Hand-over note: observation quadcopter, after the customer visit

The customer equips fire crews, park rangers and site guards from his own catalogue. His users want a four-rotor electric observation aircraft with a built-in stabilised camera. They carry it in a van or check it in for a flight, and one person sets it up. He expects to sell 100 a year.

What it must do:
- Fly for 0.55 h (33 minutes) on one charge, drawing 260 W on average.
- Give 28 N at each rotor at full throttle, as a reserve for gusts.
- Weigh no more than 3.2 kg at take-off.
- Travel in a box 700 x 700 x 350 mm inside, with the propellers off.
- Keep every battery under 100 Wh, the airlines' limit for carriage without approval.
- Touch down at 1.2 m/s on hard ground. Standing in stubble, everything except the legs stays 100 mm clear.
- Point the camera from straight down to 30 degrees above the horizon, and hold the picture level in a 35 degree bank.
- Fly in falling rain. Nobody will hose it down.
- Have one control on the outside that cuts drive power on the ground. It must not be able to do so in flight.

What it must fit:
- His chargers: 21.6 V nominal lithium, with a seven-pole balance plug at 2.5 mm pitch.
- His satellite receiver and compass: 53 mm across, 8 mm high, three M2.5 threads on a 28 mm circle, with open sky above.
- His 900 MHz and 5.8 GHz rod antennas, with 1/4-36 coaxial nuts.

Users replace broken legs and propellers themselves, with hand tools.

Build cost should stay below 2,400 euros, so that he can list it at about 5,500.

We have machining, sheet metal, welding and assembly in house. Regular suppliers do castings, plastic and rubber mouldings, sheet forming, several kinds of printing, composites, extrusions, coatings and circuit boards.

## Design

**Thirty-three minutes in two batteries**

The flight needs 260 W x 0.55 h = 143 Wh. One battery of that size breaks the 100 Wh limit, so I use two. Six 21700 cells in series give the 21.6 V the chargers expect. At 4.2 Ah each pack holds 91 Wh, and the two hold 181 Wh, which leaves a fifth in reserve.

Large, slow propellers keep the power down. With 18 inch propellers I need 0.64 N m at 5,000 rpm for 28 N. A quarter of that thrust on each rotor lifts 2.85 kg, at half the speed and a quarter of the torque: 0.16 N m at 2,500 rpm, or 168 W at the four shafts. At full throttle each motor turns 22 A x 21.6 V = 475 W into 335 W, which is 70 %. At the same efficiency hover takes 240 W, plus about 10 W for electronics. Fifteen inch propellers would need about a fifth more, near 300 W, so they are out.

The motors are bought outrunners, 54 mm across, rated 0.3 N m and 0.64 N m peak. They drive directly, so there is no gearing to maintain. Each has a 35 A speed controller limited to 22 A.

**An H that needs no hinges**

I put the rotors 570 mm apart across and 550 mm fore and aft. The 458 mm propellers then clear each other by 92 mm, and the frame still fits the 700 mm box. Folding arms would pack smaller, but nobody asks for that, and hinges add play just where I want stiffness.

An X of four arms brings every arm root into the middle, where the electronics belong. I choose an H instead: two booms along the sides and two cross tubes 136 mm apart. The packs hang under the cross tubes, one each side of the body. The camera has the nose to itself, and the front legs stand nearly 80 degrees off its axis when it looks level.

Carbon tube would be lighter and stiffer. The cost aim decides against it: aluminium tube is sawn, drilled in a jig and anodised. The booms are 16 mm square with a 0.7 mm wall, in 6061. The cross tubes are 16 x 1 mm, in 7075. A milled split tee clamps each boom and both cross tubes between two halves, and a pin keeps each cross tube from turning or pulling out. Bolts through a boom run in turned sleeves, so their preload doesn't crush its wall.

**Landing at 1.2 m/s**

I take 110 N at each leg. That stops 2.5 kg in about 8 mm of springing (m v²/F), shared by legs, frame and rubber feet. The legs splay 33 degrees fore and aft, so 60 N bends each one over 195 mm from its socket's mouth. A 10 x 0.8 mm tube then sees 11,700 / 49.3 = 237 MPa. That is too near the yield of 6061, so the legs are 7075, at about half its yield. The same landing bends a cross tube at its centre clamp: 110 N x 215 mm / 166 mm³ = 142 MPa.

The leg sockets are sintered nylon, held by two M3 bolts 24 mm apart. Sleeves 0.3 mm shorter than the flange let the washers squeeze the nylon before they seat. A leg is bonded in, so users change leg and socket together.

**A camera that hangs loose**

Two small hollow-shaft motors turn the camera directly, 45 degrees each way in roll and from 90 down to 45 up in tilt. The moving parts weigh about 26 g. If they sit 1 mm off the roll axis they ask 0.26 N mm of a motor rated at 6 N mm.

The whole mount, about 50 g, hangs on four rubber bellows of 0.1 N/mm. It bounces at √(400 / 0.05) / 2π = 14 Hz, well below the rotors' 42 Hz in hover. Two pins with padded heads, free in their holes, catch it in a hard landing, before the bellows are pulled out of their holes.

**Cover, wiring and the stop**

At 100 a year an injection tool for the canopy doesn't pay. Canopy and belly cover are formed from ASA sheet over simple tools, then trimmed, drilled and routed. Most small shaped plastic pieces are sintered nylon, with no tooling. Plates are routed phenolic laminate, and flat metal pieces are laser-cut.

The canopy is a diamond in plan, so that it stays about 24 mm outside the propeller discs. Its rim hangs 1.8 mm over the belly cover's rim, and foam closes its ends round tubes and leads. The camera opening underneath lets the bay drain and breathe.

The speed controllers are tied under the cross tubes, below the edge of the propeller discs. Their phase leads enter the booms through grommets and come out at the end plugs. Each pack plugs in at the canopy's end. Full throttle takes 44 A from each pack; hover takes 6 A.

A main switch for 88 A would be heavy. Instead, a latching button on top opens a 9 mA loop, and electronic switches on the distribution board turn both packs off. A broken or unplugged loop also means off. In flight the flight controller locks the stop out. A hand reaches it close to the propellers, so the flight controller itself stops rotors left idling on the ground for 10 s.

**Building and mending it**

The lower plate is equipped first. The cross tubes, with the cradles on them, are laid on it, and the upper plates' bolts clamp them. Booms go into the tees with their leads already drawn through. Legs, motors and speed controllers follow, then the controller tray and the camera mount, which is built on the bench. Belly cover, canopy and packs close it up, and propellers go on last, before the packs are plugged in. A propeller comes off with two screws, the canopy with eight. The receiver's lead has slack to lift the canopy 100 mm and unplug it.

**Against the brief**

- Flight time and power: 143 of 181 Wh at 260 W. Time is met on paper; to be flown. Hover at 2.9 kg takes 240 x (2.9 / 2.85)^1.5 + 10 = 256 W, too near 260 W to count as met before the motors' efficiency is measured.
- Thrust: 28 N a rotor at the 22 A limit. That counts on 21.6 V, but the cells sag at 44 A: the voltage left must be worked out, and the thrust tested on a stand with part-empty packs. The cells are rated 45 A and the pack plugs 30 A, with 60 A peaks, so full throttle is for bursts only. After a burst whose length a heating test sets, the flight controller must throttle back to the motors' rated torque, at 44 x (0.3 / 0.64)^1.5 = 14 A a pack; this isn't in the model yet.
- Mass: I design to 2.5 kg. Adding up the aluminium and nylon pieces gives nearer 2.9 kg, an estimate to be weighed. That is less than a tenth under 3.2 kg, so the limit isn't shown to be kept until all pieces and leads are weighed.
- Box: about 624 x 630 x 288 mm with the propellers off. Met.
- Battery: 91 Wh each. Met.
- Ground clearance: 115 mm under the antennas, standing. Met.
- Landing: the tubes hold, also at 2.9 kg, where the force on a leg grows to 110 x √(2.9 / 2.5) = 118 N. The nylon sockets must not be the weak link. If the aircraft also skids fore or aft, with 0.7 x 118 = 83 N along the ground, a socket pries on its outer edge, and its inner bolt holds (118 x 120 + 83 x 207) / 45 = 700 N. Ribs 8.5 mm deep at the outer bolt would see up to 38 MPa, against about 45, which is thin with rotors turning. The ribs are therefore 14 mm deep there and start beside the inner bolt. They see 700 x 24 / 790 = 21 MPa at the outer bolt, and at most 700 x 9 / 240 = 26 MPa nearer the inner one. In such a skid the leg itself sees 134 N x 195 mm / 49.3 mm³ = 530 MPa, just past its yield near 500: it bends before its socket breaks, and users change it. To be drop-tested, also with a sideways skid.
- Camera: the axis covers the range asked for, and roll is met. When it looks up, the propellers cross the picture beyond about 17 degrees to each side, so a wide view there is lost. A narrow lens wouldn't save it: in a 35 degree bank, looking 30 degrees up, the axis itself leans arctan(tan 30 x sin 35) = 18 degrees towards the raised propeller. The brief sets no width of view, so this stays open: I must ask the customer what he needs to see upwards, also in a bank. More would need the camera further forward. Until he answers, the manual tells users to look up from a level hover.
- Rain: to be tested. The gimbal motors and the camera's pivot bearing sit in the open, where plain ones would let water in. So the motors' windings and sensors are coated, and the bearing has rubber seals. The packs' live balance plugs are also outside and need caps, which aren't drawn.
- Stop: provided, with its lock in flight and the stop for idling rotors; all to be tested. The button lies 131 mm from the propeller discs, so a risk assessment must settle whether a hand may go there while they turn.
- Chargers, receiver and antennas: met by voltage, plug and threads; the receiver sits highest, under open sky.
- Hand tools: met; a leg comes as a set with its socket.
- Cost: not costed; the parts list must be priced before release. Stock tube, formed sheet and pieces without tooling serve it.

Another risk remains unsolved. I estimate that the booms flap near 50 Hz, and the rotors pass that in every climb. Cross tubes with a 3 mm wall would add 230 g and reach only about 56 Hz, still within the rotors' range. I keep the light tubes, hold each rotor with its propeller within 2 g mm of true balance, and filter the rotor speed out of the sensors. A shake test must confirm it; if it fails, booms and cross tubes must both grow. If motor and propeller were balanced as a pair, a user's new propeller would upset it, so motors and propellers are balanced separately, each to 0.5 g mm. A propeller's play on its shaft adds up to 30 g x 0.025 mm = 0.75 g mm, and its washer's 1.1 g x 0.15 mm = 0.17 g mm, which makes 1.9 g mm for any pair.

For the buyer: the aircraft must pass all the tests named here before we release it.

design.py (build123d, millimetres) builds the pieces and their assembly, and ends with product, the parts list, where each made piece names the folder of its shop programs. Its other words: bodies: what moves as one, the first standing still; joins: how the copies of a body hold; joints: a tree, each at 0 in the pose drawn; cables: drawn only; order: each copy with the way it comes from, and how far; show: about six seconds of the product at work; in_place: wound, tied or threaded where it sits; yearly: how many are made in a year; spec: the ratings, loads, sizes and flows of such a product; drives: what moves each axis; balances: it walks, flies, swims or balances. Part 1 of 3:

FILE: design.py
"""H-frame surveillance quadcopter: four rotors on two booms, two side packs and a stabilised nose camera."""

import functools
import math
from bisect import bisect
from itertools import accumulate

from build123d import *


# Clearance holes and lead-ins
M3_CLEAR = 3.4
M25_CLEAR = 2.9
M16_CLEAR = 1.8
LEAD_IN = 0.4
M3_WASHER, LARGE_WASHER = (3.2, 7, 0.5), (3.2, 9, 0.8)
PRESS_NUT_HOLE, PRESS_NUT_SHANK, PRESS_NUT_D, PRESS_NUT_HEIGHT = 4.2, 4.26, 5.6, 1.5  # M3 broaching nut for laminate
SPLIT = 0.4  # left open between two halves that squeeze a tube

# Rotor layout
SPAN = 570
LENGTH = 550
SIDES = (-1, 1)
CORNERS = ((-1, -1), (1, -1), (1, 1), (-1, 1))  # rotors 1 to 4; 1 and 3 turn anticlockwise
BLADE_ANGLES = (116, 30, 152, 17)

BOOM = 16
BOOM_WALL = 0.7
BOOM_CORNER = 1
BOOM_OVERHANG = 20
BOOM_LENGTH = LENGTH + 2 * BOOM_OVERHANG
RAIL_D = 16
RAIL_WALL = 1
RAIL_Y = 68
RAIL_LENGTH = SPAN - BOOM - 5
GROMMET_Y = 104  # the phase leads enter the boom's inner wall here
GROMMET_HOLE, GROMMET_BORE, GROMMET_D, GROMMET_GROOVE, GROMMET_LIP = 10, 7, 13.6, 1, 1.8  # grommet 10 x 7 x 1
SLEEVE_D, SLEEVE_HOLE = 6, 6.1  # every bolt through a boom runs in a sleeve, put in through one wall and bearing on the other
SLEEVE_LENGTH = BOOM - BOOM_WALL
LEG_D = 10
LEG_WALL = 0.8
LEG_LENGTH = 232
LEG_ANGLE = 33
LEG_Y = 71  # where the leg's axis meets the tee
FOOT_D = 11.6
FOOT_GRIP, FOOT_BORE = 8, 9.7

# Split tee: one pair of halves holds a boom and both cross tubes
TEE = 20
TEE_PLAY = 0.3
TEE_SOCKET = 15
TEE_LUG = 16
TEE_LUG_HEIGHT = 5
TEE_ROOT_R = 3
TEE_SCREW_Y = 13
TEE_RELIEF, TEE_RELIEF_R, TEE_SKIN = 66, 7, 1.2  # the channel is relieved in its middle and grips at its ends
TEE_DRAIN = (60, 12)  # opens the relief in the base
TEE_LENGTH = 2 * (RAIL_Y + TEE_LUG)
TEE_SCREW_X = -(TEE + TEE_SOCKET) / 2
PIN_D, PIN_LENGTH = 2.5, 5  # keeps a cross tube from turning or pulling out
PIN_SEAT, PIN_HOLE = 2.48, 2.6

# Leg socket: two bolts hold it, the boom and both halves of the tee together, metal on metal
SOCKET_WIDTH = 22
SOCKET_DEPTH = 18
SOCKET_LENGTH = 45
SOCKET_SEAT = 8  # the leg stops here
SOCKET_FLANGE, SOCKET_TOE = 8, 14  # thickness, and width round the inner bolt
SOCKET_CRUSH = 0.3  # the sleeves are so much shorter: the washers squeeze the thinnest sintered flange before they seat
SOCKET_RIB_REACH, SOCKET_POCKET = 40, 11  # two ribs run this far down the socket, with the nuts between them
SOCKET_BORE = LEG_D + 0.3  # leaves a line of epoxy round the leg
SOCKET_BOLTS = (15, 28)
SOCKET_SCREWS_Y = (37, 61)  # the outer one passes through the socket's head and takes a sideways landing
LEG_BOLT_HOLE = 3.2

FRAME_Z = TEE / 2 + (SOCKET_SEAT + LEG_LENGTH) * math.cos(math.radians(LEG_ANGLE)) + FOOT_D / 2

# Motor mount
MOUNT_D = 36
MOUNT_HEIGHT = 6
MOUNT_DECK = 2.5
MOUNT_EYE = 16
MOTOR_PCD = 25  # the usual base of 40 and 50 mm outrunners: 4 x M3 on 25
CLAMP_PLATE = (BOOM, 36, 2)
PLUG_LENGTH = 13
PLUG_WEB = 4
PLUG_CAP = 1.5
PLUG_NOTCH, PLUG_LEAD_X = (3.6, 8), 5.1  # open at the side, so that no connector has to pass it

# Speed controller, tied under the cross tube in the downwash
ESC, ESC_X = (32, 13, 5), 222
ESC_TIES_X = (211, 227)
LOOM, LOOM_TIE_X = (10.4, 4), 197  # width and depth of its three leads, tied under the tube beside the pack
PHASE_PLUG, PHASE_PITCH = (9, 11.3, 4.6), 3.3  # MR30
PHASE_NOSE = (5, 10, 3.2)

# Outrunner 4806
MOTOR_D = 54
MOTOR_HEIGHT = 19
MOTOR_FOOT = 4.5
MOTOR_SHAFT = 4
STATOR_D, STATOR_STACK, STATOR_Z = 48, 6, 9.5
STATOR_TEETH, MAGNETS = 24, 28
STATOR_BORE = 14
MOTOR_BEARING = (4, 9, 4)
MOTOR_BEARINGS_Z = (2, 10.5)
BELL_SKIRT, BELL_ROOF = 5.5, 15
MOTOR_VENT_R = 21.5
MOTOR_Z = FRAME_Z + BOOM / 2 + MOUNT_DECK

# Propeller 18 x 6.1: two M3 at 12 mm about a 4 mm pilot
# The rotors hover at 42 Hz and pass the booms' flapping, near 50 Hz, in a climb. Any motor and propeller stay within 2 g mm, so that
# the centre then shakes by about 0.1 g; the flight controller's sensors are damped and notch the rotor speed out
PROP_HUB_D, PROP_HUB = 22, 4.5
PROP_SCREWS = 12
WASHER_D, WASHER_T = 20, 1.5
BLADE = (  # radius, chord, pitch angle, thickness, lead and rise of the chord's middle
    (7, 16, 0, 3.6, 0, 0),
    (17, 22, 5, 3.8, 0, 0.2),
    (30, 30, 15, 4, 0.5, 1.6),
    (45, 41, 19, 3.7, 1, 3.6),
    (62, 47, 19.5, 3.3, 1.5, 5),
    (82, 47, 17.5, 3, 1.5, 5.5),
    (105, 44, 15, 2.6, 1, 5.3),
    (130, 39, 12.5, 2.3, 1, 5),
    (155, 34, 10.5, 2, 0.5, 4.6),
    (180, 28, 9, 1.7, 0.5, 4.3),
    (200, 23, 8, 1.5, 0, 4.3),
    (215, 19.5, 7, 1.3, 0, 4.6),
    (224, 17, 6.5, 1.2, 0, 5.3),
    (229, 11, 6, 1, 0, 6),
)

PLATE_T = 2
CLAMP = (8, 32, 20)  # a pair of halves
CLAMP_X = 66
CLAMP_BOLT = 12
LOWER_TOP = FRAME_Z - CLAMP[2] / 2
UPPER_TOP = FRAME_Z + CLAMP[2] / 2 + PLATE_T
LOWER_OUTLINE = ((24, -141), (72, -84), (77, -52), (106, -46), (120, -18), (120, 18), (77, 52), (72, 84), (54, 103))  # one side
LOWER_WINDOWS = (
    ((0, 0), 32, 72), ((0, 65), 104, 42), ((0, -65), 104, 42), ((0, -110), 24, 32),
    ((45, 0), 26, 72), ((-45, 0), 26, 72), ((93, 0), 18, 56), ((-93, 0), 18, 56),  # each radio sits on the bar between two of these
)
UPPER_PLATE, UPPER_Y = (146, 46), 66  # one over each cross tube; the board and its plugs are reached between them
UPPER_WINDOWS = (((27, 6), 16, 24), ((-27, 6), 16, 24), ((0, 12), 18, 14))  # the camera mount's leads pass the middle one
TRAY, TRAY_WINDOW, TRAY_SCREW = (50, 114), (36, 44), (19, 52)
PLATE_R = 6
STANDOFF, STANDOFF_AT = 8, (48, 94)

CANOPY_WIDTH = 248
CANOPY_WALL = 1.2
FORMED_OVER = 0.1  # formed walls may run this much over their size on the free side
CANOPY_LAP = 2  # the rim hangs over the belly cover's as a drip edge
CANOPY_Z = FRAME_Z - RAIL_D / 2 - CANOPY_LAP
CANOPY_SKIRT = 3  # formed past the rim, and trimmed off
CANOPY_DRAFT = 4
CANOPY_STEP = 12
CANOPY_ROWS = (  # from the middle out: half length, height, fullness; the tail is like the nose
    (183, 63, 2), (179, 62, 2), (166, 58.5, 2), (150, 52.5, 2.1), (134, 45.5, 2.4), (118, 38.5, 3),
    (103, 32, 3.9), (90, 27, 5.2), (83, 23.8, 6.7), (80, 22.5, 8), (80, 22.2, 8), (80, 22.2, 8),
)
CROWN_D, CROWN_HEIGHT, CROWN_DRAFT, CROWN_R = 42, 66, 12, 4
BOSS_D, BOSS_HEIGHT = 32, 62  # a raised flat round the button, behind the receiver
WING_SEAL, WING_SEAL_R = ((79, 1), (78.5, 20), (45, 21.5)), 11  # one side, from the canopy's rim up
WING_SEAL_X, WING_SEAL_T, WING_SQUEEZE, WING_MOUTH = 118.5, 5, 0.7, 10  # its notches slip over the tubes, the leads and the pack socket
CANOPY_SCREWS_X, CANOPY_SCREW_Y = (45, 61), 63
SEAM_X, SEAM_LENGTH, SEAM_WIDTH = 52.5, 110, 1.5
SEAM_DEPTH = 0.5  # a groove, which keeps the rain out; the left one mirrors the right one
BRACKET_X = sum(CANOPY_SCREWS_X) / 2
BRACKET_WALL, BRACKET_FOOT, BRACKET_SCREW_X, BRACKET_SCREW_PITCH = 7, 4, 43, 32
INSERT_KNURL, INSERT_LENGTH = 3.5, 4  # heat-set insert M2.5
INSERT_HOLE = INSERT_KNURL - 0.3  # the knurl melts its way in
BELLY_WALL = 0.7
BELLY_DEPTH, BELLY_R = 12.5, 4
BELLY_RIM = (1, 5)  # inside the canopy's, at the wing ends and all along the sides
BELLY_INSET = (2.5, 18)
BELLY_OPENING = ((14, -155), (27, -146), (33, -118), (33, -100), (16, -73))  # one side; it passes the whole camera mount and its leads
BELLY_Z = LOWER_TOP - PLATE_T - STANDOFF - BELLY_WALL

# Satellite receiver
PUCK_D, PUCK_HEIGHT = 53, 8
PEDESTAL_D, PEDESTAL_HEIGHT, PEDESTAL_R = 46, 7, 2
PEDESTAL_BORE = 20
PUCK_PCD = 28
PUCK_CABLE_HOLE = 10

# Pack: six 21700 cells in series, as two like rows of three; both packs are alike, and +x is outboard
PACK = (69, 154, 35)
PACK_X = 159
PACK_WALL, PACK_LID, PACK_R = 1, 1, 3
CELL_D, CELL_LENGTH, CELL_PITCH = 21.7, 70.3, 22.3  # the largest 21700 with its sleeve
CELL_POLE_D, CELL_POLE = 10, 0.5
CELL_Z = 12.8
CELL_RING = (10.6, 21.5, 0.4)  # covers the rim round each plus pole
CELL_BARRIER = (68, 9, 0.5)  # between neighbours in a row
PARTITION, PARTITION_HEIGHT = 1.2, 24.5  # between the rows
END_PAD = (54, 20, 6)  # squeezed by a quarter, it holds a row against the partition
PACK_RIBS_Y, PACK_RIB_HEIGHT = (-54, -18, 18, 54), 7.8
PACK_DRAIN_D, PACK_DRAIN_Y = 3, (-64, -8, 8, 64)
PACK_SCREW = (31, 74)
PACK_PEG_D, PACK_PEG_TIP, PACK_PEG_CONE, PACK_PEG_AT = 8, 2, 5.5, (22, 38)  # the cones find their holes from 3 mm aside
PACK_LEAD_Y, PACK_LEAD_Z, PACK_LEAD_D = -55.5, 27.5, 4  # three leads side by side
BALANCE_PLUG = (17.3, 5.7, 7.5)  # JST XH, seven poles
TIE_WIDTH, TIE_T, TIE_HEAD = 2.5, 1, (4.7, 3.6, 5)
TAB_T, TAB_WIDTH, TAB_RISE = 0.3, 10, 16
GUARD = (50, 40, 5)  # protection board
GUARD_Y, GUARD_PAD = -44, 1
CRADLE_T, CRADLE_DROP = 1.6, 13.7
LEAD_WAY, LEAD_CLIP = 3.4, (4, 1.4, 13)  # a speed controller's leads are pressed in beside each lug
RING_WIDTH, RING_WALL = 20, 2.5
RING_LUG = (30, 9, 4.6)
RING_SLIT = 1.2
RING_SCREW = (11, 13.5)
RING_LUG_Y = RAIL_Y - RING_SCREW[1] + 0.6
LEAD_Y = RING_LUG_Y - (RING_LUG[1] + LEAD_WAY) / 2
STRAP_WIDTH, STRAP_T, STRAP_TAIL = 20, 1.2, 9
PACK_Z = FRAME_Z - CRADLE_DROP - PACK[2]

# Camera mount; its pieces are built about the crossing of the two axes
CAMERA_Y, CAMERA_Z = -136, FRAME_Z - 70
SHELL_R, SHELL_WIDTH = 11.5, 22
BARREL_D, BARREL_REACH = 19, 15
MODULE, MODULE_FRONT, MODULE_BACK, LENS_D = 14, 5, 5.2, 12
CAMERA_PAD = (12, 12, 1.5)  # squeezed by a third
SHELL_BACK, CAP_T, CAP_SCREW = 7.2, 2.3, (9.1, 3.8)
LEAD_GROOVE = (2.6, 2)  # depth and width: the camera's lead slides in with its module
GIMBAL_MOTOR_D, GIMBAL_MOTOR_LENGTH, GIMBAL_SCREW, GIMBAL_BORE = 15, 8, 5, 2.5
YOKE_WIDTH, YOKE_HEIGHT, YOKE_ARM = 43, 16, 2.5
YOKE_FRONT, YOKE_BACK = 13, 17
PIVOT_BEARING = (3, 7, 3)
PIVOT_SEAT, PIVOT_HOLE = 7.04, 3.04  # both bores leave room for retaining adhesive
PIVOT_LIP, PIVOT_GAP, PIVOT_PIN = 1, 0.8, 10
STEM_WIDTH, STEM_T = 15, 3.5
STEM_Y = YOKE_BACK + GIMBAL_MOTOR_LENGTH
BOX, BOX_Y, BOX_FLOOR, BOX_TOP, BOX_WALL = 32, 25, 22, 39, 1.5
BOX_SCREWS = 26
ROLL_STOP, ROLL_STOP_Z = 50, 14  # turned past its range, the yoke lands flat on a lug that hangs to this height in front of the stem
BOX_SLOT, BOX_SLOT_X = (4, 12), 12.4  # beside the controller; each passes a motor's plug
GIMBAL_BOARD, GIMBAL_BOARD_Y = (20, 27, 1.2), 25.8
GIMBAL_SOCKET, GIMBAL_SOCKET_X = (3.6, 11, 4.3), 5.5  # JST SH, eight poles, for each motor
MOUNT_PLUG = (12, 11, 3.2)  # JST GH for supply, commands and video, pulled from behind the housing
MOUNT_PLUG_Y, MOUNT_PLUG_Z = BOX_Y + BOX / 2, BOX_FLOOR + BOX_WALL + 3.6
MOUNT_CENTRE_Y = 14  # the hung mass lies here, and the bellows stand round it
BELLOWS_AT, BELLOWS_HOLE = ((16, MOUNT_CENTRE_Y - 11), (21.5, MOUNT_CENTRE_Y + 11)), 6
BELLOWS_FOLDS, BELLOWS_WALL, BELLOWS_R = 3, 0.8, (2.5, 5.7)
GIMBAL_PLATE = ((22, -3), (28, 20), (28, 30), (17, 43))  # one side
GIMBAL_PLATE_Z = CAMERA_Z + BOX_TOP
BELLOWS_GAP = LOWER_TOP - 2 * PLATE_T - GIMBAL_PLATE_Z
DROP_PIN_D, DROP_PIN_X, DROP_HOLE = 5, 23, 9  # two pins rise from the gimbal plate and pass the lower plate without touching it
DROP_HEAD, DROP_PAD, DROP_TRAVEL = (13, 1.6), 3, 4  # their padded heads land on it before a bellows pulls with 0.8 N
DROP_PAD_Z = LOWER_TOP + DROP_TRAVEL

# Electronics under the canopy
BOARD, BOARD_R = (84, 80, 1.6), 3
BOARD_HOLES = 45  # the usual 45 mm square of multirotor boards
BOARD_SPACER = 3
BOARD_Z = LOWER_TOP + BOARD_SPACER
XT30, XT30_Y, XT30_PITCH, XT30_PIN_X = (10, 10, 5.2), 31, 5, -8  # a socket's body ends at the board's edge, and its pins lie behind that
XT30_NOSE, XT30_PLUG = (6, 8.6, 3.8), 12
PACK_PAD = (37.5, 6)  # plus; minus lies at -y, and the other side is this one turned half round
ROTOR_PAD_HOLE, PACK_PAD_HOLE = 1.9, 3.75  # for XT30 pins and for wire of 4 mm2
POWER_PORT, VIDEO_PORT, GIMBAL_PORT = (33.8, 19), (34, -15), (-34, -19)  # JST GH: eight poles, and two like 12 V outlets of two
STOP_PORT, HOLD_PORT = (-34, 17), (-27.5, 30)  # JST GH: four poles, and three
CONTROLLER = (44, 84, 13)
PAD, PAD_AT = (12, 16, 3), (15, 32)
CONTROLLER_Z = UPPER_TOP + PLATE_T + PAD[2]
PLUG = (5, 8, 5)
PORTS = {
    "rotor 1": (-14, -33), "rotor 2": (14, -33), "rotor 3": (14, 33), "rotor 4": (-14, 33), "power": (14, POWER_PORT[1]),
    "telemetry": (-14, 10), "hold": (-14, 21.5), "receiver": (0, 33), "gimbal": (0, -33), "satellite": (0, 0),
}
RADIO, RADIO_X = (26, 44, 9), 70  # leaves the pack leads 20 to rise in, behind their solder cups
RECEIVER, RECEIVER_Y = (34, 20, 7), 72
ANTENNA_X, ANTENNA_Y, SMA_D, SMA_HOLE = 97, -38, 6.35, 6.5  # SMA bulkhead, 1/4-36
ANTENNA_LENGTH = 88
XT60, XT60_X, XT60_PITCH = (16, 16, 8), 113, 7.2  # XT60, midway between the cross tubes; the bevelled side, -y, is minus
XT60_FOOT, XT60_FLANGE, XT60_SCREWS = 2.5, 14, 22
XT60_MOUTH, XT60_NOSE, XT60_KEY = 11, 7, 2
XT60_CUP = (5, 5)  # diameter and length of each solder cup in its heat-shrink sleeve
BUTTON_Y, BUTTON_D, BUTTON_HEAD, BUTTON_PANEL = 55, 12, 14, 8  # on top, behind the receiver
BUTTON_LENGTH = 20  # to the end of the potting that its lead leaves
BUTTON_SEAL, BUTTON_SEAL_FREE = 0.5, 0.6  # its own rubber washer, squeezed and free
BUTTON_Z = CANOPY_Z + BOSS_HEIGHT + 0.5  # the cup round its head drains onto the canopy
POST_COLLAR, POST_GUARD, POST_WIDTH, POST_WALL = 18, 3, 26, 2  # the collar stands through the canopy, which so fits one way round only
POST_HOLE, POST_DRAIN = POST_COLLAR + 1, 3
COLLAR_SEAL, COLLAR_SEAL_GAP = (POST_COLLAR, 24, 2), 1.4  # a foam ring on the post's shoulder, squeezed by 30 % under the canopy
COLLAR_SEAL_Z = CANOPY_Z + BOSS_HEIGHT - CANOPY_WALL - COLLAR_SEAL_GAP
WHIP_AT = (-18, 97)

UP = (Align.CENTER, Align.CENTER, Align.MIN)
DOWN = (Align.CENTER, Align.CENTER, Align.MAX)


def mirrored(side):
    """A closed outline from its side in +x."""
    return [*side, *((-x, y) for x, y in reversed(side))]


def four(x, y):
    return [(sx * x, sy * y) for sx, sy in CORNERS]


def turned(profile):
    """A body of revolution about z from (radius, z) corners."""
    with BuildPart() as body:
        with BuildSketch(Plane.XZ):
            Polygon(*profile, align=None)
        revolve(axis=Axis.Z)
    return body.part


CLAMP_BOLTS = [*four(CLAMP_X, RAIL_Y - CLAMP_BOLT), *four(CLAMP_X, RAIL_Y + CLAMP_BOLT)]
BOARD_SCREWS = four(BOARD_HOLES / 2, BOARD_HOLES / 2)
BRACKET_SCREWS = [*four(BRACKET_SCREW_X, RAIL_Y - BRACKET_SCREW_PITCH / 2), *four(BRACKET_SCREW_X, RAIL_Y + BRACKET_SCREW_PITCH / 2)]
TRAY_SCREWS = four(*TRAY_SCREW)
STANDOFFS = four(*STANDOFF_AT)
BELLOWS = [(s * x, CAMERA_Y + y) for x, y in BELLOWS_AT for s in SIDES]
DROP_PINS = [(s * DROP_PIN_X, CAMERA_Y + MOUNT_CENTRE_Y) for s in SIDES]
ANTENNAS = [(s * ANTENNA_X, ANTENNA_Y) for s in SIDES]
XT60_HOLES = [(s * XT60_X, t * XT60_SCREWS / 2) for s in SIDES for t in SIDES]
BOX_HOLES = [(x, BOX_Y + y) for x, y in four(BOX_SCREWS / 2, BOX_SCREWS / 2)]
CAP_SCREWS = [(s * CAP_SCREW[0], s * CAP_SCREW[1]) for s in SIDES]
PACK_PEGS = four(*PACK_PEG_AT)[::2]
TEE_HOLES = [(TEE_SCREW_X, s * RAIL_Y + t * TEE_SCREW_Y) for s in SIDES for t in SIDES]
SOCKET_HOLES = [(0, s * y) for s in SIDES for y in SOCKET_SCREWS_Y]
MOTOR_HOLES_Y = [s * LENGTH / 2 + t * MOTOR_PCD / 2 for s in SIDES for t in SIDES]
PIN_X = SPAN / 2 + TEE_SCREW_X
LOWER_HOLES = {
    M25_CLEAR: XT60_HOLES,
    M3_CLEAR: [*CLAMP_BOLTS, *STANDOFFS, WHIP_AT],
    PRESS_NUT_HOLE: BOARD_SCREWS,
    BELLOWS_HOLE: BELLOWS,
    SMA_HOLE: ANTENNAS,
    DROP_HOLE: DROP_PINS,
}
UPPER_HOLES = {d: [(x, y - UPPER_Y) for x, y in places if y > 0] for d, places in ((M3_CLEAR, CLAMP_BOLTS), (PRESS_NUT_HOLE, [*BRACKET_SCREWS, *TRAY_SCREWS]))}
TRAY_HOLES = {M3_CLEAR: TRAY_SCREWS}
BELLY_HOLES = {
    M3_CLEAR: [*STANDOFFS, WHIP_AT],
    14: ANTENNAS,
}
GIMBAL_HOLES = {2.4: [*BOX_HOLES, *((x, y - CAMERA_Y) for x, y in DROP_PINS)], BELLOWS_HOLE: [(x, y - CAMERA_Y) for x, y in BELLOWS]}


# Frame


def make_boom():
    with BuildPart() as boom:
        with BuildSketch(Plane.XZ):
            RectangleRounded(BOOM, BOOM, BOOM_CORNER)
            RectangleRounded(BOOM - 2 * BOOM_WALL, BOOM - 2 * BOOM_WALL, BOOM_CORNER - BOOM_WALL, mode=Mode.SUBTRACT)
        extrude(amount=BOOM_LENGTH / 2, both=True)
        with Locations(*[(0, y) for y in MOTOR_HOLES_Y]):
            Hole(M3_CLEAR / 2)
            Cylinder(SLEEVE_HOLE / 2, BOOM, align=DOWN, mode=Mode.SUBTRACT)
        with Locations(*SOCKET_HOLES):
            Hole(M3_CLEAR / 2)
            Cylinder(SLEEVE_HOLE / 2, BOOM, align=UP, mode=Mode.SUBTRACT)
        with BuildSketch(Plane.YZ):
            with GridLocations(2 * GROMMET_Y, 0, 2, 1):
                Circle(GROMMET_HOLE / 2)
        extrude(amount=-BOOM, mode=Mode.SUBTRACT)
    return boom.part


def make_cross_tube():
    with BuildPart() as tube:
        with BuildSketch(Plane.YZ):
            Circle(RAIL_D / 2)
            Circle(RAIL_D / 2 - RAIL_WALL, mode=Mode.SUBTRACT)
        extrude(amount=RAIL_LENGTH / 2, both=True)
        with GridLocations(2 * PIN_X, 0, 2, 1):
            Cylinder(PIN_HOLE / 2, RAIL_D, align=DOWN, mode=Mode.SUBTRACT)
    return tube.part


def tee_socket_section():
    """Half a socket with its two lugs, above the split, before it is bored."""
    with BuildSketch() as section:
        Circle(TEE / 2)
        Rectangle(2 * TEE_LUG, 2 * TEE_LUG_HEIGHT)
        fillet([v for v in section.vertices() if abs(abs(v.Y) - TEE_LUG_HEIGHT) < 1e-6 and abs(v.X) < TEE / 2], TEE_ROOT_R)
        split(bisect_by=Plane.XZ.offset(-SPLIT / 2), keep=Keep.BOTTOM)
    return section.sketch


def tee_half():
    """The upper half, without the holes in its lugs."""
    channel = (BOOM + TEE_PLAY) / 2
    with BuildPart() as half:
        with Locations((0, 0, TEE / 2)):
            Box(TEE, TEE_LENGTH, (TEE - SPLIT) / 2, align=DOWN)
        for side in SIDES:
            extrude(Plane.YZ.offset(-TEE / 2) * Pos(side * RAIL_Y, 0) * tee_socket_section(), amount=TEE_SOCKET, dir=(-1, 0, 0))
        with BuildSketch(Plane.XZ):
            mouth = [(channel + LEAD_IN, 0), (channel + LEAD_IN, SPLIT / 2), (channel, SPLIT / 2 + LEAD_IN), (channel, BOOM / 2)]
            Polygon(*mouth, *[(-x, z) for x, z in reversed(mouth)], align=None)
        extrude(amount=TEE_LENGTH, both=True, mode=Mode.SUBTRACT)
        with BuildSketch(Plane.YZ.offset(-channel)):
            with GridLocations(2 * RAIL_Y, 0, 2, 1):
                Circle(RAIL_D / 2)
        extrude(amount=-TEE - TEE_SOCKET, mode=Mode.SUBTRACT)
        with BuildSketch():
            RectangleRounded(TEE - 2 * TEE_SKIN, TEE_RELIEF, TEE_RELIEF_R)
        extrude(amount=TEE / 2 - TEE_SKIN, mode=Mode.SUBTRACT)
        with Locations(*SOCKET_HOLES):
            Hole(M3_CLEAR / 2)
    return half.part


def make_tee_cap():
    with BuildPart() as cap:
        add(tee_half())
        with Locations(*TEE_HOLES):
            Hole(3 / 2)
    return cap.part


def make_tee_base():
    with BuildPart() as base:
        add(tee_half(), rotation=(180, 0, 0))
        with Locations(*TEE_HOLES):
            Hole(M3_CLEAR / 2)
        with Locations(*[(TEE_SCREW_X, s * RAIL_Y) for s in SIDES]):
            Hole(PIN_SEAT / 2)
        with BuildSketch():
            SlotOverall(*TEE_DRAIN, rotation=90)
        extrude(amount=-TEE, mode=Mode.SUBTRACT)
    return base.part


def sleeve(length):
    with BuildPart() as bush:
        Cylinder(SLEEVE_D / 2, length, align=UP)
        chamfer(bush.edges().group_by(Axis.Z)[-1], LEAD_IN)
        Hole(M3_CLEAR / 2)
    return bush.part


def make_boom_sleeve():
    """Takes a bolt's preload across the hollow boom."""
    return sleeve(SLEEVE_LENGTH)


def make_socket_sleeve():
    """Takes a bolt's preload across the leg socket's nylon flange."""
    return sleeve(SOCKET_FLANGE - SOCKET_CRUSH)


LEG_AXIS = Rot(LEG_ANGLE, 0, 0)  # the leg runs down this frame's z


def make_leg_socket():
    inner, outer = (y - LEG_Y for y in SOCKET_SCREWS_Y)
    toe, waist = SOCKET_TOE / 2, outer - SOCKET_FLANGE
    rib_foot = (LEG_AXIS * Pos(0, 2 - SOCKET_DEPTH / 2, -SOCKET_RIB_REACH)).position
    with BuildPart() as socket:
        with BuildSketch(Plane(LEG_AXIS).offset(SOCKET_DEPTH / 2)):
            RectangleRounded(SOCKET_WIDTH, SOCKET_DEPTH, 3)
        extrude(amount=-SOCKET_DEPTH / 2 - SOCKET_LENGTH)
        nose = socket.faces().sort_by(Axis((0, 0, 0), Plane(LEG_AXIS).z_dir))[0]
        chamfer(nose.edges(), 2.5)
        split(bisect_by=Plane.XY, keep=Keep.BOTTOM)
        with BuildPart():
            with BuildSketch(Plane.YZ):
                Polygon((inner - SOCKET_TOE, 0), (inner - SOCKET_TOE, -SOCKET_FLANGE), (inner + 1, -SOCKET_FLANGE), (rib_foot.Y, rib_foot.Z), (0, 0), align=None)
            extrude(amount=TEE, both=True)
            with BuildSketch():
                with BuildLine():
                    Polyline((toe, inner), (TEE / 2, waist), (TEE / 2, SOCKET_LENGTH), (-TEE / 2, SOCKET_LENGTH), (-TEE / 2, waist), (-toe, inner))
                    CenterArc((0, inner), toe, 180, 180)
                make_face()
            extrude(amount=-SOCKET_LENGTH, mode=Mode.INTERSECT)
        with BuildSketch(Plane.XY.offset(-SOCKET_FLANGE)):
            with Locations((0, (inner + outer) / 2)):
                SlotCenterToCenter(outer - inner, SOCKET_POCKET, rotation=90)
        extrude(amount=-SOCKET_LENGTH, mode=Mode.SUBTRACT)
        with Locations(LEG_AXIS * Pos(0, 0, -SOCKET_LENGTH) * Rot(180, 0, 0)):
            CounterSinkHole(SOCKET_BORE / 2, SOCKET_BORE / 2 + LEAD_IN, SOCKET_LENGTH - SOCKET_SEAT, 90)
        with Locations(*[LEG_AXIS * Pos(0, 0, -s) * Rot(0, 90, 0) for s in SOCKET_BOLTS]):
            Cylinder(M3_CLEAR / 2, 2 * SOCKET_WIDTH, mode=Mode.SUBTRACT)
        with Locations((0, inner), (0, outer)):
            Hole(SLEEVE_HOLE / 2 + 0.1, SOCKET_FLANGE)
    return socket.part


def make_leg():
    with BuildPart() as leg:
        with BuildSketch():
            Circle(LEG_D / 2)
            Circle(LEG_D / 2 - LEG_WALL, mode=Mode.SUBTRACT)
        extrude(amount=-LEG_LENGTH)
        with Locations(*[(0, 0, SOCKET_SEAT - s) for s in SOCKET_BOLTS]):
            Cylinder(LEG_BOLT_HOLE / 2, 2 * LEG_D, rotation=(0, 90, 0), mode=Mode.SUBTRACT)
    return leg.part


def make_foot():
    with BuildPart() as foot:
        with BuildSketch(Plane.XZ):
            with BuildLine():
                Polyline((0, -FOOT_D / 2), (0, 0), (FOOT_BORE / 2, 0), (FOOT_BORE / 2, FOOT_GRIP), (FOOT_D / 2, FOOT_GRIP), (FOOT_D / 2, 0))
                CenterArc((0, 0), FOOT_D / 2, 0, -90)
            make_face()
        revolve(axis=Axis.Z)
    return foot.part


def make_tube_clamp():
    with BuildPart() as half:
        with Locations((0, 0, -CLAMP[2] / 2)):
            Box(CLAMP[0], CLAMP[1], (CLAMP[2] - SPLIT) / 2, align=UP)
        Cylinder(RAIL_D / 2, 2 * CLAMP[0], rotation=(0, 90, 0), mode=Mode.SUBTRACT)
        with GridLocations(0, 2 * CLAMP_BOLT, 1, 2):
            Hole(M3_CLEAR / 2)
    return half.part


def make_boom_grommet():
    outer = [(GROMMET_BORE / 2, GROMMET_LIP), (GROMMET_D / 2, GROMMET_LIP), (GROMMET_D / 2, 0), (GROMMET_HOLE / 2, 0)]
    return turned([*outer, *((r, -GROMMET_GROOVE - z) for r, z in reversed(outer))])


def plate(corners, windows, holes):
    with BuildPart() as sheet:
        with BuildSketch() as outline:
            Polygon(*corners, align=None)
            fillet(outline.vertices(), PLATE_R)
            for at, width, length in windows:
                with Locations(at):
                    RectangleRounded(width, length, PLATE_R, mode=Mode.SUBTRACT)
            for d, places in holes.items():
                with Locations(*places):
                    Circle(d / 2, mode=Mode.SUBTRACT)
        extrude(amount=PLATE_T)
    return sheet.part


def make_lower_plate():
    return plate(mirrored(LOWER_OUTLINE), LOWER_WINDOWS, LOWER_HOLES)


def make_upper_plate():
    return plate(four(UPPER_PLATE[0] / 2, UPPER_PLATE[1] / 2), UPPER_WINDOWS, UPPER_HOLES)


def make_controller_tray():
    return plate(four(TRAY[0] / 2, TRAY[1] / 2), [((0, 0), *TRAY_WINDOW)], TRAY_HOLES)


# Rotor


def make_motor_mount():
    slot, floor = (BOOM + TEE_PLAY) / 2, MOUNT_DECK - MOUNT_HEIGHT
    with BuildPart() as mount:
        with Locations((0, 0, floor)):
            Cylinder(MOUNT_D / 2, MOUNT_HEIGHT, align=UP)
        with BuildSketch(Plane.XZ):
            mouth = [(slot + LEAD_IN, floor), (slot, floor + LEAD_IN), (slot, 0)]
            Polygon(*mouth, *[(-x, z) for x, z in reversed(mouth)], align=None)
        extrude(amount=MOUNT_D, both=True, mode=Mode.SUBTRACT)
        Hole(MOUNT_EYE / 2)
        with PolarLocations(MOTOR_PCD / 2, 4):
            Hole(M3_CLEAR / 2)
    return mount.part


def make_clamp_plate():
    with BuildPart() as clamp:
        with BuildSketch():
            RectangleRounded(*CLAMP_PLATE[:2], 3)
            with GridLocations(0, MOTOR_PCD, 1, 2):
                Circle(M3_CLEAR / 2, mode=Mode.SUBTRACT)
        extrude(amount=CLAMP_PLATE[2])
    return clamp.part


def make_boom_plug():
    """Closes the boom and guides the motor leads; the outer sleeve pins it."""
    bore = BOOM - 2 * BOOM_WALL - 0.5
    with BuildPart() as plug:
        with BuildSketch(Plane.XZ.offset(-BOOM_OVERHANG)):
            RectangleRounded(bore, bore, 0.5)
        extrude(amount=PLUG_LENGTH)
        chamfer(plug.faces().sort_by(Axis.Y)[0].edges(), LEAD_IN)
        with BuildSketch(Plane.XZ.offset(-BOOM_OVERHANG)):
            with GridLocations(PLUG_WEB + bore, 0, 2, 1):
                Rectangle(bore, bore - 3)
        extrude(amount=PLUG_LENGTH, mode=Mode.SUBTRACT)
        with BuildSketch(Plane.XZ.offset(-BOOM_OVERHANG)):
            RectangleRounded(BOOM, BOOM, BOOM_CORNER)
            with GridLocations(2 * PLUG_LEAD_X + PLUG_NOTCH[0], 0, 2, 1):
                RectangleRounded(2 * PLUG_NOTCH[0], PLUG_NOTCH[1], 1.5, mode=Mode.SUBTRACT)
        extrude(amount=-PLUG_CAP)
        with Locations((0, MOTOR_PCD / 2)):
            Hole(SLEEVE_HOLE / 2)
    return plug.part


def make_motor_base():
    seat, width = MOTOR_BEARING[1] / 2, MOTOR_BEARING[2]
    low, high = MOTOR_BEARINGS_Z[0] + width, MOTOR_BEARINGS_Z[1]
    with BuildPart() as base:
        add(turned([
            (seat, 0), (MOUNT_D / 2, 0), (MOTOR_D / 2 - 1, 4), (MOTOR_D / 2 - 1, 5), (24.5, 5), (17.5, 2), (16, MOTOR_FOOT), (STATOR_BORE / 2, MOTOR_FOOT),
            (STATOR_BORE / 2, high + width), (seat, high + width), (seat, high), (seat - 0.6, high), (seat - 0.6, low), (seat, low),
        ]))
        with PolarLocations(MOTOR_PCD / 2, 4):
            Hole(3 / 2)
        with BuildSketch():
            with PolarLocations(MOTOR_VENT_R, 8):
                RectangleRounded(5.5, 11, 2.5)
        extrude(amount=BELL_SKIRT, mode=Mode.SUBTRACT)
    return base.part


def make_motor_stator():
    with BuildPart() as stator:
        with BuildSketch(Plane.XY.offset(STATOR_Z)):
            Circle(17)
            with PolarLocations(STATOR_D / 2 - 4, STATOR_TEETH):
                Rectangle(7.4, 2)
            with PolarLocations(STATOR_D / 2 - 0.5, STATOR_TEETH):
                Rectangle(0.8, 4.8)
            Circle(STATOR_BORE / 2, mode=Mode.SUBTRACT)
            with PolarLocations(12, 6):
                Circle(3, mode=Mode.SUBTRACT)
        extrude(amount=STATOR_STACK / 2, both=True)
        with Locations((0, 0, STATOR_Z)), PolarLocations(20, STATOR_TEETH):
            Box(5.4, 4.2, STATOR_STACK + 3)  # coils
    return stator.part


def make_motor_bell():
    rim, shaft, top_ring = MOTOR_D / 2, MOTOR_SHAFT / 2, MOTOR_BEARINGS_Z[1] + MOTOR_BEARING[2]
    stud, groove = MOTOR_HEIGHT + PROP_HUB + 1, MOTOR_BEARINGS_Z[0]
    with BuildPart() as bell:
        add(turned([
            (0, 0.6), (shaft, 0.6), (shaft, groove - 0.6), (1.6, groove - 0.6), (1.6, groove), (shaft, groove), (shaft, top_ring), (2.7, top_ring), (2.7, BELL_ROOF),
            (rim - 1.2, BELL_ROOF), (rim - 1.2, BELL_SKIRT), (rim, BELL_SKIRT), (rim, BELL_ROOF), (rim - 1.5, BELL_ROOF + 1.5), (10, BELL_ROOF + 2.2),
            (9, MOTOR_HEIGHT), (shaft, MOTOR_HEIGHT), (shaft, stud - LEAD_IN), (shaft - LEAD_IN, stud), (0, stud),
        ]))
        with Locations((0, 0, STATOR_Z)), PolarLocations(STATOR_D / 2 + 1.2, MAGNETS):
            Box(1.8, 4.2, STATOR_STACK + 1)
        with BuildSketch(Plane.XY.offset(BELL_ROOF)):
            Circle(rim - 3)
            Circle(13, mode=Mode.SUBTRACT)
            with PolarLocations(rim / 2, 6):
                Rectangle(rim, 4.5, mode=Mode.SUBTRACT)
        extrude(amount=MOTOR_HEIGHT - BELL_ROOF, mode=Mode.SUBTRACT)  # windows between six spokes
        with Locations((0, 0, MOTOR_HEIGHT)), GridLocations(PROP_SCREWS, 0, 2, 1):
            Hole(3 / 2, MOTOR_HEIGHT - BELL_ROOF)
    return bell.part


def make_motor_bearing():
    bore, outside, width = MOTOR_BEARING
    return make_ring(bore + 0.06, outside, width)


def make_motor_clip():
    return make_ring(3.2, 5.6, 0.6)


def blade_section(radius, chord, pitch, thickness, lead, rise, hand):
    """A cambered aerofoil; its leading edge is toward +y on an anticlockwise blade."""
    camber = 0.04 * chord * min(pitch / 10, 1)
    turn, lift = math.cos(math.radians(pitch)), math.sin(math.radians(pitch))
    points = []
    for way, shares in ((1, (1, 0.8, 0.55, 0.3, 0.12, 0.03, 0)), (-1, (0.03, 0.12, 0.3, 0.55, 0.8, 1))):
        for s in shares:
            half = thickness * 1.3 * math.sqrt(s) * (1 - s) + 0.2 * s
            u, v = chord * (0.5 - s), 4 * camber * s * (1 - s) - camber / 2 + way * half
            points.append((radius, hand * (lead + u * turn - v * lift), PROP_HUB / 2 + rise + u * lift + v * turn))
    return Wire([Edge.make_spline(points, parameters=list(range(len(points)))), Edge.make_line(points[-1], points[0])])


def propeller(hand):
    blade = Solid.make_loft([blade_section(*row, hand) for row in BLADE])
    with BuildPart() as prop:
        Cylinder(PROP_HUB_D / 2, PROP_HUB, align=UP)
        with PolarLocations(0, 2):
            add(blade)
        Hole(MOTOR_SHAFT / 2 + 0.025)
        with GridLocations(PROP_SCREWS, 0, 2, 1):
            Hole(3.2 / 2)
    return prop.part


def make_propeller_ccw():
    return propeller(1)


def make_propeller_cw():
    return propeller(-1)


def make_propeller_washer():
    with BuildPart() as washer:
        with BuildSketch():
            Circle(WASHER_D / 2)
            Circle(MOTOR_SHAFT / 2 + 0.15, mode=Mode.SUBTRACT)
            with GridLocations(PROP_SCREWS, 0, 2, 1):
                Circle(M3_CLEAR / 2, mode=Mode.SUBTRACT)
        extrude(amount=WASHER_T)
    return washer.part


# Canopy, belly cover and receiver


def canopy_section(x, half, height, fullness):
    """An arch along the canopy, from nose to tail, leaning in from its skirt by the draft."""
    high = height + CANOPY_SKIRT
    lean = high * math.tan(math.radians(CANOPY_DRAFT))
    fine = []
    for k in range(801):
        t = k * math.pi / 800
        rise = abs(math.sin(t)) ** (2 / fullness) if 0 < k < 800 else 0
        fine.append(Vector(x, (half - lean * rise) * math.copysign(abs(math.cos(t)) ** (2 / fullness), math.cos(t)), high * rise - CANOPY_SKIRT))
    run = [0, *accumulate((b - a).length for a, b in zip(fine, fine[1:]))]
    spots = [(bisect(run, s := run[-1] * k / 24) - 1, s) for k in range(1, 24)]
    points = [fine[0], *(fine[i] + (fine[i + 1] - fine[i]) * ((s - run[i]) / (run[i + 1] - run[i])) for i, s in spots), fine[-1]]
    ways = [Vector(0, -lean, way * high).normalized() * (run[-1] / 24) for way in (1, -1)]
    return Wire([Edge.make_spline(points, ways, parameters=list(range(25)), scale=False), Edge.make_line(points[-1], points[0])])


@functools.cache
def canopy_body(wall=0.0):
    """The canopy as a solid, a little past its rim and its ends; with a wall, the room under it."""
    rows = [*reversed(CANOPY_ROWS[1:]), *CANOPY_ROWS]
    sections = []
    for k, (half, height, fullness) in enumerate(rows):
        before, after = rows[max(k - 1, 0)], rows[min(k + 1, len(rows) - 1)]
        inset = [wall * math.hypot(1, (after[i] - before[i]) / (2 * CANOPY_STEP)) for i in (0, 1)]
        squarer = wall * (fullness - 2) / 15  # keeps the wall even round a full section's shoulders
        sections.append(canopy_section((k - len(CANOPY_ROWS) + 1) * CANOPY_STEP, half - inset[0], height - inset[1], fullness + squarer))
    with BuildPart() as bosses:
        for y, d, height in ((0, CROWN_D, CROWN_HEIGHT), (BUTTON_Y, BOSS_D, BOSS_HEIGHT)):
            top = d / 2 - wall * math.tan(math.radians(45 - CROWN_DRAFT / 2))
            with BuildPart() as boss:
                with Locations((0, y, height - wall)):
                    Cone(top + 16 * math.tan(math.radians(CROWN_DRAFT)), top, 16, align=DOWN)
                fillet(boss.edges().group_by(Axis.Z)[-1], CROWN_R - wall)
    return Solid.make_loft(sections).fuse(*bosses.solids()).solid()


@functools.cache
def canopy_seats():
    """Where each of the eight screws bears on the canopy, with z square to the skin; two for each corner."""
    seats = []
    for x in CANOPY_SCREWS_X:
        hits = canopy_body().find_intersection_points(Axis((x, CANOPY_SCREW_Y, 0), (0, 0, 1)))
        seats.append(max(hits, key=lambda hit: hit[0].Z))
    return [Plane((sx * at.X, sy * at.Y, at.Z), z_dir=(sx * way.X, sy * way.Y, way.Z)).location for sx, sy in CORNERS for at, way in seats]


def make_canopy():
    with BuildPart() as canopy:
        add(canopy_body())
        with BuildPart(mode=Mode.SUBTRACT):
            with BuildSketch():
                with GridLocations(2 * SEAM_X, 0, 2, 1):
                    SlotCenterToCenter(SEAM_LENGTH, SEAM_WIDTH, rotation=90)
            extrude(amount=2 * CROWN_HEIGHT)
            add(canopy_body(SEAM_DEPTH), mode=Mode.SUBTRACT)
        Box(CANOPY_WIDTH, LENGTH, 2 * CROWN_HEIGHT, align=UP, mode=Mode.INTERSECT)
        add(canopy_body(CANOPY_WALL), mode=Mode.SUBTRACT)
        with Locations(*canopy_seats()):
            Cylinder(M25_CLEAR / 2, 6, mode=Mode.SUBTRACT)
        with BuildSketch():
            Circle(PUCK_CABLE_HOLE / 2)
            with PolarLocations(PUCK_PCD / 2, 3, 90):
                Circle(M25_CLEAR / 2)
            with Locations((0, BUTTON_Y)):
                Circle(POST_HOLE / 2)
        extrude(amount=2 * CROWN_HEIGHT, mode=Mode.SUBTRACT)
    return canopy.part


def make_wing_seal():
    """Closed-cell foam, bonded into each end of the canopy; it comes down on the belly cover's rim."""
    axis, socket_top = FRAME_Z - CANOPY_Z, LOWER_TOP + XT60_FOOT + XT60[2] - CANOPY_Z
    with BuildPart() as seal:
        with BuildSketch() as outline:
            Polygon(*mirrored(WING_SEAL), align=None)
            fillet(outline.vertices().group_by(Axis.Y)[1], WING_SEAL_R)
            with Locations((0, axis)), GridLocations(2 * RAIL_Y, 0, 2, 1):
                Circle(RAIL_D / 2 - WING_SQUEEZE, mode=Mode.SUBTRACT)
                Rectangle(WING_MOUTH, axis, align=(Align.CENTER, Align.MAX), mode=Mode.SUBTRACT)
            with GridLocations(2 * LEAD_Y, 0, 2, 1):
                SlotOverall(2 * axis - 1, 3, rotation=90, mode=Mode.SUBTRACT)
            RectangleRounded(XT60[1] - 2 * WING_SQUEEZE, 2 * (socket_top - WING_SQUEEZE), 1, mode=Mode.SUBTRACT)
        extrude(amount=WING_SEAL_T)
    return seal.part


BRACKET_AT = Pos(BRACKET_X, RAIL_Y, UPPER_TOP - CANOPY_Z)  # in the canopy's frame


def make_left_bracket():
    """Stands on the upper plate at the rear left and, turned, at the front right; its top follows the canopy."""
    inward = BRACKET_AT.inverse()
    width = CANOPY_SCREWS_X[1] - CANOPY_SCREWS_X[0] + 10
    with BuildPart() as bracket:
        with BuildSketch(Plane.XZ.offset(RAIL_Y - CANOPY_SCREW_Y)):
            Polygon((-width / 2 - 1, 0), (width / 2 - 3, 0), (width / 2, 8), (width / 2, 40), (-width / 2 - 1, 40), align=None)
            with Locations((-6, 9)):
                Circle(3, mode=Mode.SUBTRACT)
        extrude(amount=BRACKET_WALL / 2, both=True)
        add(canopy_body(CANOPY_WALL).moved(inward), mode=Mode.INTERSECT)
        with BuildSketch():
            with Locations((BRACKET_SCREW_X - BRACKET_X, 0)):
                SlotCenterToCenter(BRACKET_SCREW_PITCH, 8, rotation=90)
                with GridLocations(0, BRACKET_SCREW_PITCH, 1, 2):
                    Circle((M3_CLEAR + 0.2) / 2, mode=Mode.SUBTRACT)
        extrude(amount=BRACKET_FOOT)
        with Locations(*[inward * seat for seat in canopy_seats()[4:6]]):
            Hole(INSERT_HOLE / 2, CANOPY_WALL + INSERT_LENGTH + 1.5)
    return bracket.part


def make_right_bracket():
    with BuildPart() as bracket:
        add(make_left_bracket())
        mirror(about=Plane.YZ, mode=Mode.REPLACE)
    return bracket.part


def belly_outline(z, inset_x, inset_y):
    """The canopy's plan at a height, drawn in at the ends and at the sides."""
    end = CANOPY_WIDTH / 2
    half = [(k * CANOPY_STEP, row[0]) for k, row in enumerate(CANOPY_ROWS[:-2])] + [(end, CANOPY_ROWS[-1][0])]
    side = [*((-x, y) for x, y in reversed(half[1:])), *half]
    rear, front = [[(way * x * (1 - inset_x / end), way * (y - inset_y), z) for x, y in side] for way in (1, -1)]
    spans = list(range(len(side)))
    return Wire([Edge.make_spline(rear, parameters=spans), Edge.make_line(rear[-1], front[0]), Edge.make_spline(front, parameters=spans), Edge.make_line(front[-1], rear[0])])


@functools.cache
def belly_body(wall=0.0):
    """The shallow pan as a solid, a little past its rim; with a wall, the room in it."""
    slopes = [inset / BELLY_DEPTH for inset in BELLY_INSET]
    rims = []
    for z in (wall, BELLY_DEPTH + CANOPY_SKIRT):
        rims.append(belly_outline(z, *(rim + slope * (BELLY_DEPTH - z) + wall * math.hypot(1, slope) for rim, slope in zip(BELLY_RIM, slopes))))
    pan = Solid.make_loft(rims, ruled=True)
    return pan.fillet(BELLY_R - wall, [edge for edge in pan.edges() if edge.bounding_box().min.Z < BELLY_DEPTH])


def belly_opening():
    with BuildSketch() as opening:
        Polygon(*mirrored(BELLY_OPENING), align=None)
        fillet(opening.vertices(), PLATE_R)
    return opening.sketch

def make_belly_cover():
    with BuildPart() as cover:
        add(belly_body())
        split(bisect_by=Plane.XY.offset(BELLY_DEPTH), keep=Keep.BOTTOM)
        add(belly_body(BELLY_WALL), mode=Mode.SUBTRACT)
        for d, places in BELLY_HOLES.items():
            with Locations(*places):
                Cylinder(d / 2, BELLY_DEPTH, mode=Mode.SUBTRACT)
        extrude(belly_opening(), amount=BELLY_DEPTH, both=True, mode=Mode.SUBTRACT)
    return cover.part


def make_pedestal():
    with BuildPart() as pedestal:
        Cylinder(PEDESTAL_D / 2, PEDESTAL_HEIGHT, align=UP)
        fillet(pedestal.edges().group_by(Axis.Z)[-1], PEDESTAL_R)
        Hole(PEDESTAL_BORE / 2)
        with PolarLocations(PUCK_PCD / 2, 3, 90):
            Hole(M25_CLEAR / 2)
    return pedestal.part


def make_puck():
    rim = PUCK_D / 2
    with BuildPart() as puck:
        add(turned([(0, 0), (rim - 5, 0), (rim, 4), (rim, PUCK_HEIGHT - 0.8), (rim - 0.8, PUCK_HEIGHT), (rim - 2, PUCK_HEIGHT), (rim - 2.6, PUCK_HEIGHT - 0.5), (0, PUCK_HEIGHT - 0.5)]))
        with PolarLocations(PUCK_PCD / 2, 3, 90):
            Cylinder(2.5 / 2, 6, align=UP, mode=Mode.SUBTRACT)
    return puck.part


# Packs


def make_cradle():
    """Slides over both cross tubes; two screws close each slit ring, and the strap runs under the rings."""
    width, length, _ = PACK
    deck = CRADLE_T - CRADLE_DROP
    lug_width, lug_length, lug_top = RING_LUG
    with BuildPart() as cradle:
        with BuildSketch(Plane.XY.offset(-CRADLE_DROP)):
            RectangleRounded(width, length, PACK_R)
            with Locations(*four(width / 2, length / 2)):
                Circle(9, mode=Mode.SUBTRACT)  # clears the lid's screws
            with Locations(*PACK_PEGS):
                Circle(PACK_PEG_D / 2 + 0.3, mode=Mode.SUBTRACT)
        extrude(amount=CRADLE_T)
        for side in SIDES:
            with Locations((0, side * RAIL_Y, 0)):
                Cylinder(RAIL_D / 2 + RING_WALL, RING_WIDTH, rotation=(0, 90, 0))
            with Locations((0, side * RING_LUG_Y, deck)):
                Box(lug_width, lug_length, lug_top - deck, align=UP)
            with Locations((0, side * (LEAD_Y - (LEAD_WAY + LEAD_CLIP[1]) / 2), deck)), GridLocations(lug_width - LEAD_CLIP[0], 0, 2, 1):
                Box(*LEAD_CLIP, align=UP)
                with Locations((0, side * 0.6, LEAD_CLIP[2])):
                    Cylinder(1.1, LEAD_CLIP[0], rotation=(0, 90, 0))
            with Locations((0, side * (RAIL_Y - 2), deck)):
                Box(lug_width - 4, 16, 4, align=UP)
            with Locations((0, side * RAIL_Y, 0)):
                Cylinder(RAIL_D / 2, width, rotation=(0, 90, 0), mode=Mode.SUBTRACT)
            with Locations((0, side * (RAIL_Y + LEAD_Y) / 2, 0)):
                Box(width, RAIL_Y - LEAD_Y, RING_SLIT, mode=Mode.SUBTRACT)
        with Locations((0, 0, deck)):
            Box(STRAP_WIDTH + 1, 2 * length, STRAP_T + 0.5, align=UP, mode=Mode.SUBTRACT)
        with Locations((0, 0, lug_top)), Locations(*four(RING_SCREW[0], RAIL_Y - RING_SCREW[1])):
            Hole(3.2 / 2, lug_top)
            Hole(2.3 / 2, 13.7)
        bores = [e for e in cradle.edges().filter_by(GeomType.CIRCLE) if abs(e.radius - RAIL_D / 2) < 1e-6]
        for bore in bores:
            with Locations(Plane(bore.arc_center, z_dir=(bore.arc_center.X, 0, 0))):
                Cone(RAIL_D / 2, RAIL_D / 2 + LEAD_IN, LEAD_IN, align=DOWN, mode=Mode.SUBTRACT)
    return cradle.part


def make_pack_case():
    width, length, height = PACK[0], PACK[1], PACK[2] - PACK_LID
    with BuildPart() as case:
        with BuildSketch():
            RectangleRounded(width, length, PACK_R)
        extrude(amount=height)
        chamfer(case.edges().group_by(Axis.Z)[0], 0.6)
        with BuildSketch(Plane.XY.offset(PACK_WALL)):
            RectangleRounded(width - 2 * PACK_WALL, length - 2 * PACK_WALL, PACK_R - PACK_WALL)
        extrude(amount=height, mode=Mode.SUBTRACT)
        with BuildSketch(*[Plane.XZ.offset(y) for y in PACK_RIBS_Y]):
            Rectangle(width - PACK_WALL, PACK_RIB_HEIGHT, align=(Align.CENTER, Align.MIN))
            with Locations((0, CELL_Z)), GridLocations(CELL_PITCH, 0, 3, 1):
                Circle(CELL_D / 2 + 0.1, mode=Mode.SUBTRACT)
        extrude(amount=1, both=True)
        Box(width - PACK_WALL, PARTITION, PARTITION_HEIGHT, align=UP)
        with BuildSketch(Plane.XY.offset(height)):
            with Locations(*four(PACK_SCREW[0] + 0.3, PACK_SCREW[1] + 0.1)):
                RectangleRounded(5.6, 5, 2.4)
        extrude(amount=-10)
        with Locations((0, 0, height)), Locations(*four(*PACK_SCREW)):
            Hole(1.7 / 2, 8)
        with BuildSketch(Plane.YZ):
            with Locations((PACK_LEAD_Y, PACK_LEAD_Z)):
                SlotOverall(3 * PACK_LEAD_D + 0.8, PACK_LEAD_D + 0.6)  # the leads leave outboard
        extrude(amount=width, mode=Mode.SUBTRACT)
        with Locations(*[(0, y) for y in PACK_DRAIN_Y]):
            Hole(PACK_DRAIN_D / 2)
    return case.part


def make_pack_lid():
    width, length, _ = PACK
    with BuildPart() as lid:
        with BuildSketch():
            RectangleRounded(width, length, PACK_R)
        extrude(amount=PACK_LID)
        with BuildSketch():
            RectangleRounded(width - 2 * PACK_WALL - 0.6, length - 14, 2)
            RectangleRounded(width - 4 * PACK_WALL - 0.6, length - 14 - 2 * PACK_WALL, 1, mode=Mode.SUBTRACT)
        extrude(amount=-2)  # locating lip
        with Locations((0, 0, PACK_LID)), Locations(*PACK_PEGS):
            Cylinder(PACK_PEG_D / 2, CRADLE_T, align=UP)
            with Locations((0, 0, CRADLE_T)):
                Cone(PACK_PEG_D / 2, PACK_PEG_TIP / 2, PACK_PEG_CONE, align=UP)
        with Locations(*four(*PACK_SCREW)):
            Hole(2.4 / 2)
    return lid.part


def make_cell():
    """The plus pole points up."""
    r, end, pole = CELL_D / 2, CELL_LENGTH / 2, CELL_POLE_D / 2
    shoulder = end - CELL_POLE
    return turned([(0, -end), (r - 0.5, -end), (r, 0.5 - end), (r, shoulder - 0.5), (r - 0.5, shoulder), (pole, shoulder), (pole, end), (0, end)])


def make_cell_ring():
    return make_ring(*CELL_RING)


def make_cell_barrier():
    return pad(*CELL_BARRIER)


def make_cell_tab():
    with BuildPart() as tab:
        with BuildSketch():
            with Locations((0, (TAB_RISE - TAB_WIDTH / 2) / 2)):
                RectangleRounded(TAB_WIDTH, TAB_RISE + TAB_WIDTH / 2, 2)
        extrude(amount=TAB_T)
    return tab.part


def make_cell_link():
    with BuildPart() as link:
        with BuildSketch() as outline:
            Rectangle(CELL_PITCH + TAB_WIDTH, TAB_WIDTH)
            Rectangle(4, TAB_RISE, align=(Align.CENTER, Align.MIN))  # for the sense wire
            fillet(outline.vertices(), 1.5)
        extrude(amount=TAB_T)
    return link.part


def pad(width, length, thickness):
    with BuildPart() as cutting:
        with BuildSketch():
            RectangleRounded(width, length, 2)
        extrude(amount=thickness)
    return cutting.part


def make_end_pad():
    return pad(*END_PAD)


def make_guard_pad():
    return pad(*GUARD[:2], GUARD_PAD)


def make_damping_pad():
    return pad(*PAD)


def make_protection_board():
    width, length, height = GUARD
    with BuildPart() as board:
        Box(width, length, 1.2, align=UP)
        with GridLocations(0, length - 6, 1, 2):
            Box(width, 6, height - 1, align=UP)  # solder terminals under their cover
        with Locations((0, PACK_LEAD_Y - GUARD_Y, 0)), GridLocations(width - 5, 0, 2, 1):
            Box(5, 14, height, align=UP)
        with Locations((0, -4, 0)), GridLocations(8, 0, 4, 1):
            Box(6, 9, 3.4, align=UP)  # fuse, charging switch and balancing
    return board.part


def make_lead_tie():
    """Drawn tight round the three leads inside the wall, so that a pull stops at the slot."""
    with BuildPart() as tie:
        with BuildSketch(Plane.YZ):
            SlotOverall(3 * PACK_LEAD_D + 2 * TIE_T, PACK_LEAD_D + 2 * TIE_T)
            SlotOverall(3 * PACK_LEAD_D, PACK_LEAD_D, mode=Mode.SUBTRACT)
        extrude(amount=TIE_WIDTH / 2, both=True)
        with Locations((0, (3 * PACK_LEAD_D + TIE_T + TIE_HEAD[1]) / 2, 0)):
            Box(*TIE_HEAD)
    return tie.part


def make_balance_plug():
    """Its lead comes in from below."""
    with BuildPart() as plug:
        Box(*BALANCE_PLUG, align=UP)
        with Locations((0, 0, BALANCE_PLUG[2])), GridLocations(2.5, 0, 7, 1):
            Box(1.2, 1.2, 4, align=DOWN, mode=Mode.SUBTRACT)
        with Locations((0, BALANCE_PLUG[1] / 2, 0)), GridLocations(15, 0, 2, 1):
            Box(0.8, 1.2, BALANCE_PLUG[2], align=UP)  # keying ribs
    return plug.part


def make_strap():
    """Its hook-and-loop ends lap by 100; drawn as one layer."""
    length, height = PACK[1], PACK[2] + CRADLE_T
    with BuildPart() as strap:
        with BuildSketch(Plane.YZ):
            with Locations((0, height / 2)):
                RectangleRounded(length + 2 * STRAP_T, height + 2 * STRAP_T, 1.8)
                Rectangle(length, height, mode=Mode.SUBTRACT)
        extrude(amount=STRAP_WIDTH / 2, both=True)
        with BuildSketch(Plane.XZ.offset(length / 2)) as tail:
            Polygon((-STRAP_WIDTH / 2, 4), (-STRAP_WIDTH / 2, -4), (0, -STRAP_TAIL - STRAP_T), (STRAP_WIDTH / 2, -4), (STRAP_WIDTH / 2, 4), align=None)
            fillet(tail.vertices().sort_by(Axis.Y)[0], 3)
        extrude(amount=STRAP_T)
    return strap.part


# Camera mount


def make_gimbal_plate():
    return plate(mirrored(GIMBAL_PLATE), [], GIMBAL_HOLES)


def make_bellows():
    """Thin folds between two buttons."""
    neck, pitch = BELLOWS_HOLE / 2, (BELLOWS_GAP - 2) / BELLOWS_FOLDS
    bend = pitch / 4
    root, crest = BELLOWS_R[0] + bend, BELLOWS_R[1] - bend
    button = [(2, -PLATE_T - 1.2), (neck + 0.5, -PLATE_T - 1.2), (neck + 1.2, -PLATE_T), (neck, -PLATE_T), (neck, 0), (neck + 1.3, 0), (neck + 1.3, 1), (2, 1)]
    with BuildPart() as bellows:
        with BuildSketch(Plane.XZ):
            with BuildLine():
                for out in (BELLOWS_WALL / 2, -BELLOWS_WALL / 2):
                    for z in (1 + k * pitch for k in range(BELLOWS_FOLDS)):
                        CenterArc((root, z), bend - out, 180, -90)
                        Line((root, z + bend - out), (crest, z + bend - out))
                        CenterArc((crest, z + pitch / 2), bend + out, -90, 180)
                        Line((crest, z + pitch - bend + out), (root, z + pitch - bend + out))
                        CenterArc((root, z + pitch), bend - out, 270, -90)
                for z in (1, BELLOWS_GAP - 1):
                    Line((BELLOWS_R[0] - BELLOWS_WALL / 2, z), (BELLOWS_R[0] + BELLOWS_WALL / 2, z))
            make_face()
        revolve(axis=Axis.Z)
        add([turned(button), turned([(r, BELLOWS_GAP - z) for r, z in reversed(button)])])
    return bellows.part


def make_drop_pin():
    length = DROP_PAD_Z + DROP_PAD - GIMBAL_PLATE_Z - PLATE_T
    with BuildPart() as pin:
        Cylinder(DROP_PIN_D / 2, length, align=UP)
        chamfer(pin.edges().group_by(Axis.Z)[0], LEAD_IN)
        with Locations((0, 0, length)):
            Cylinder(DROP_HEAD[0] / 2, DROP_HEAD[1], align=UP)
        Cylinder(1.7 / 2, 7.5, align=UP, mode=Mode.SUBTRACT)
    return pin.part


def make_drop_pad():
    return make_ring(DROP_PIN_D, DROP_HEAD[0], DROP_PAD)
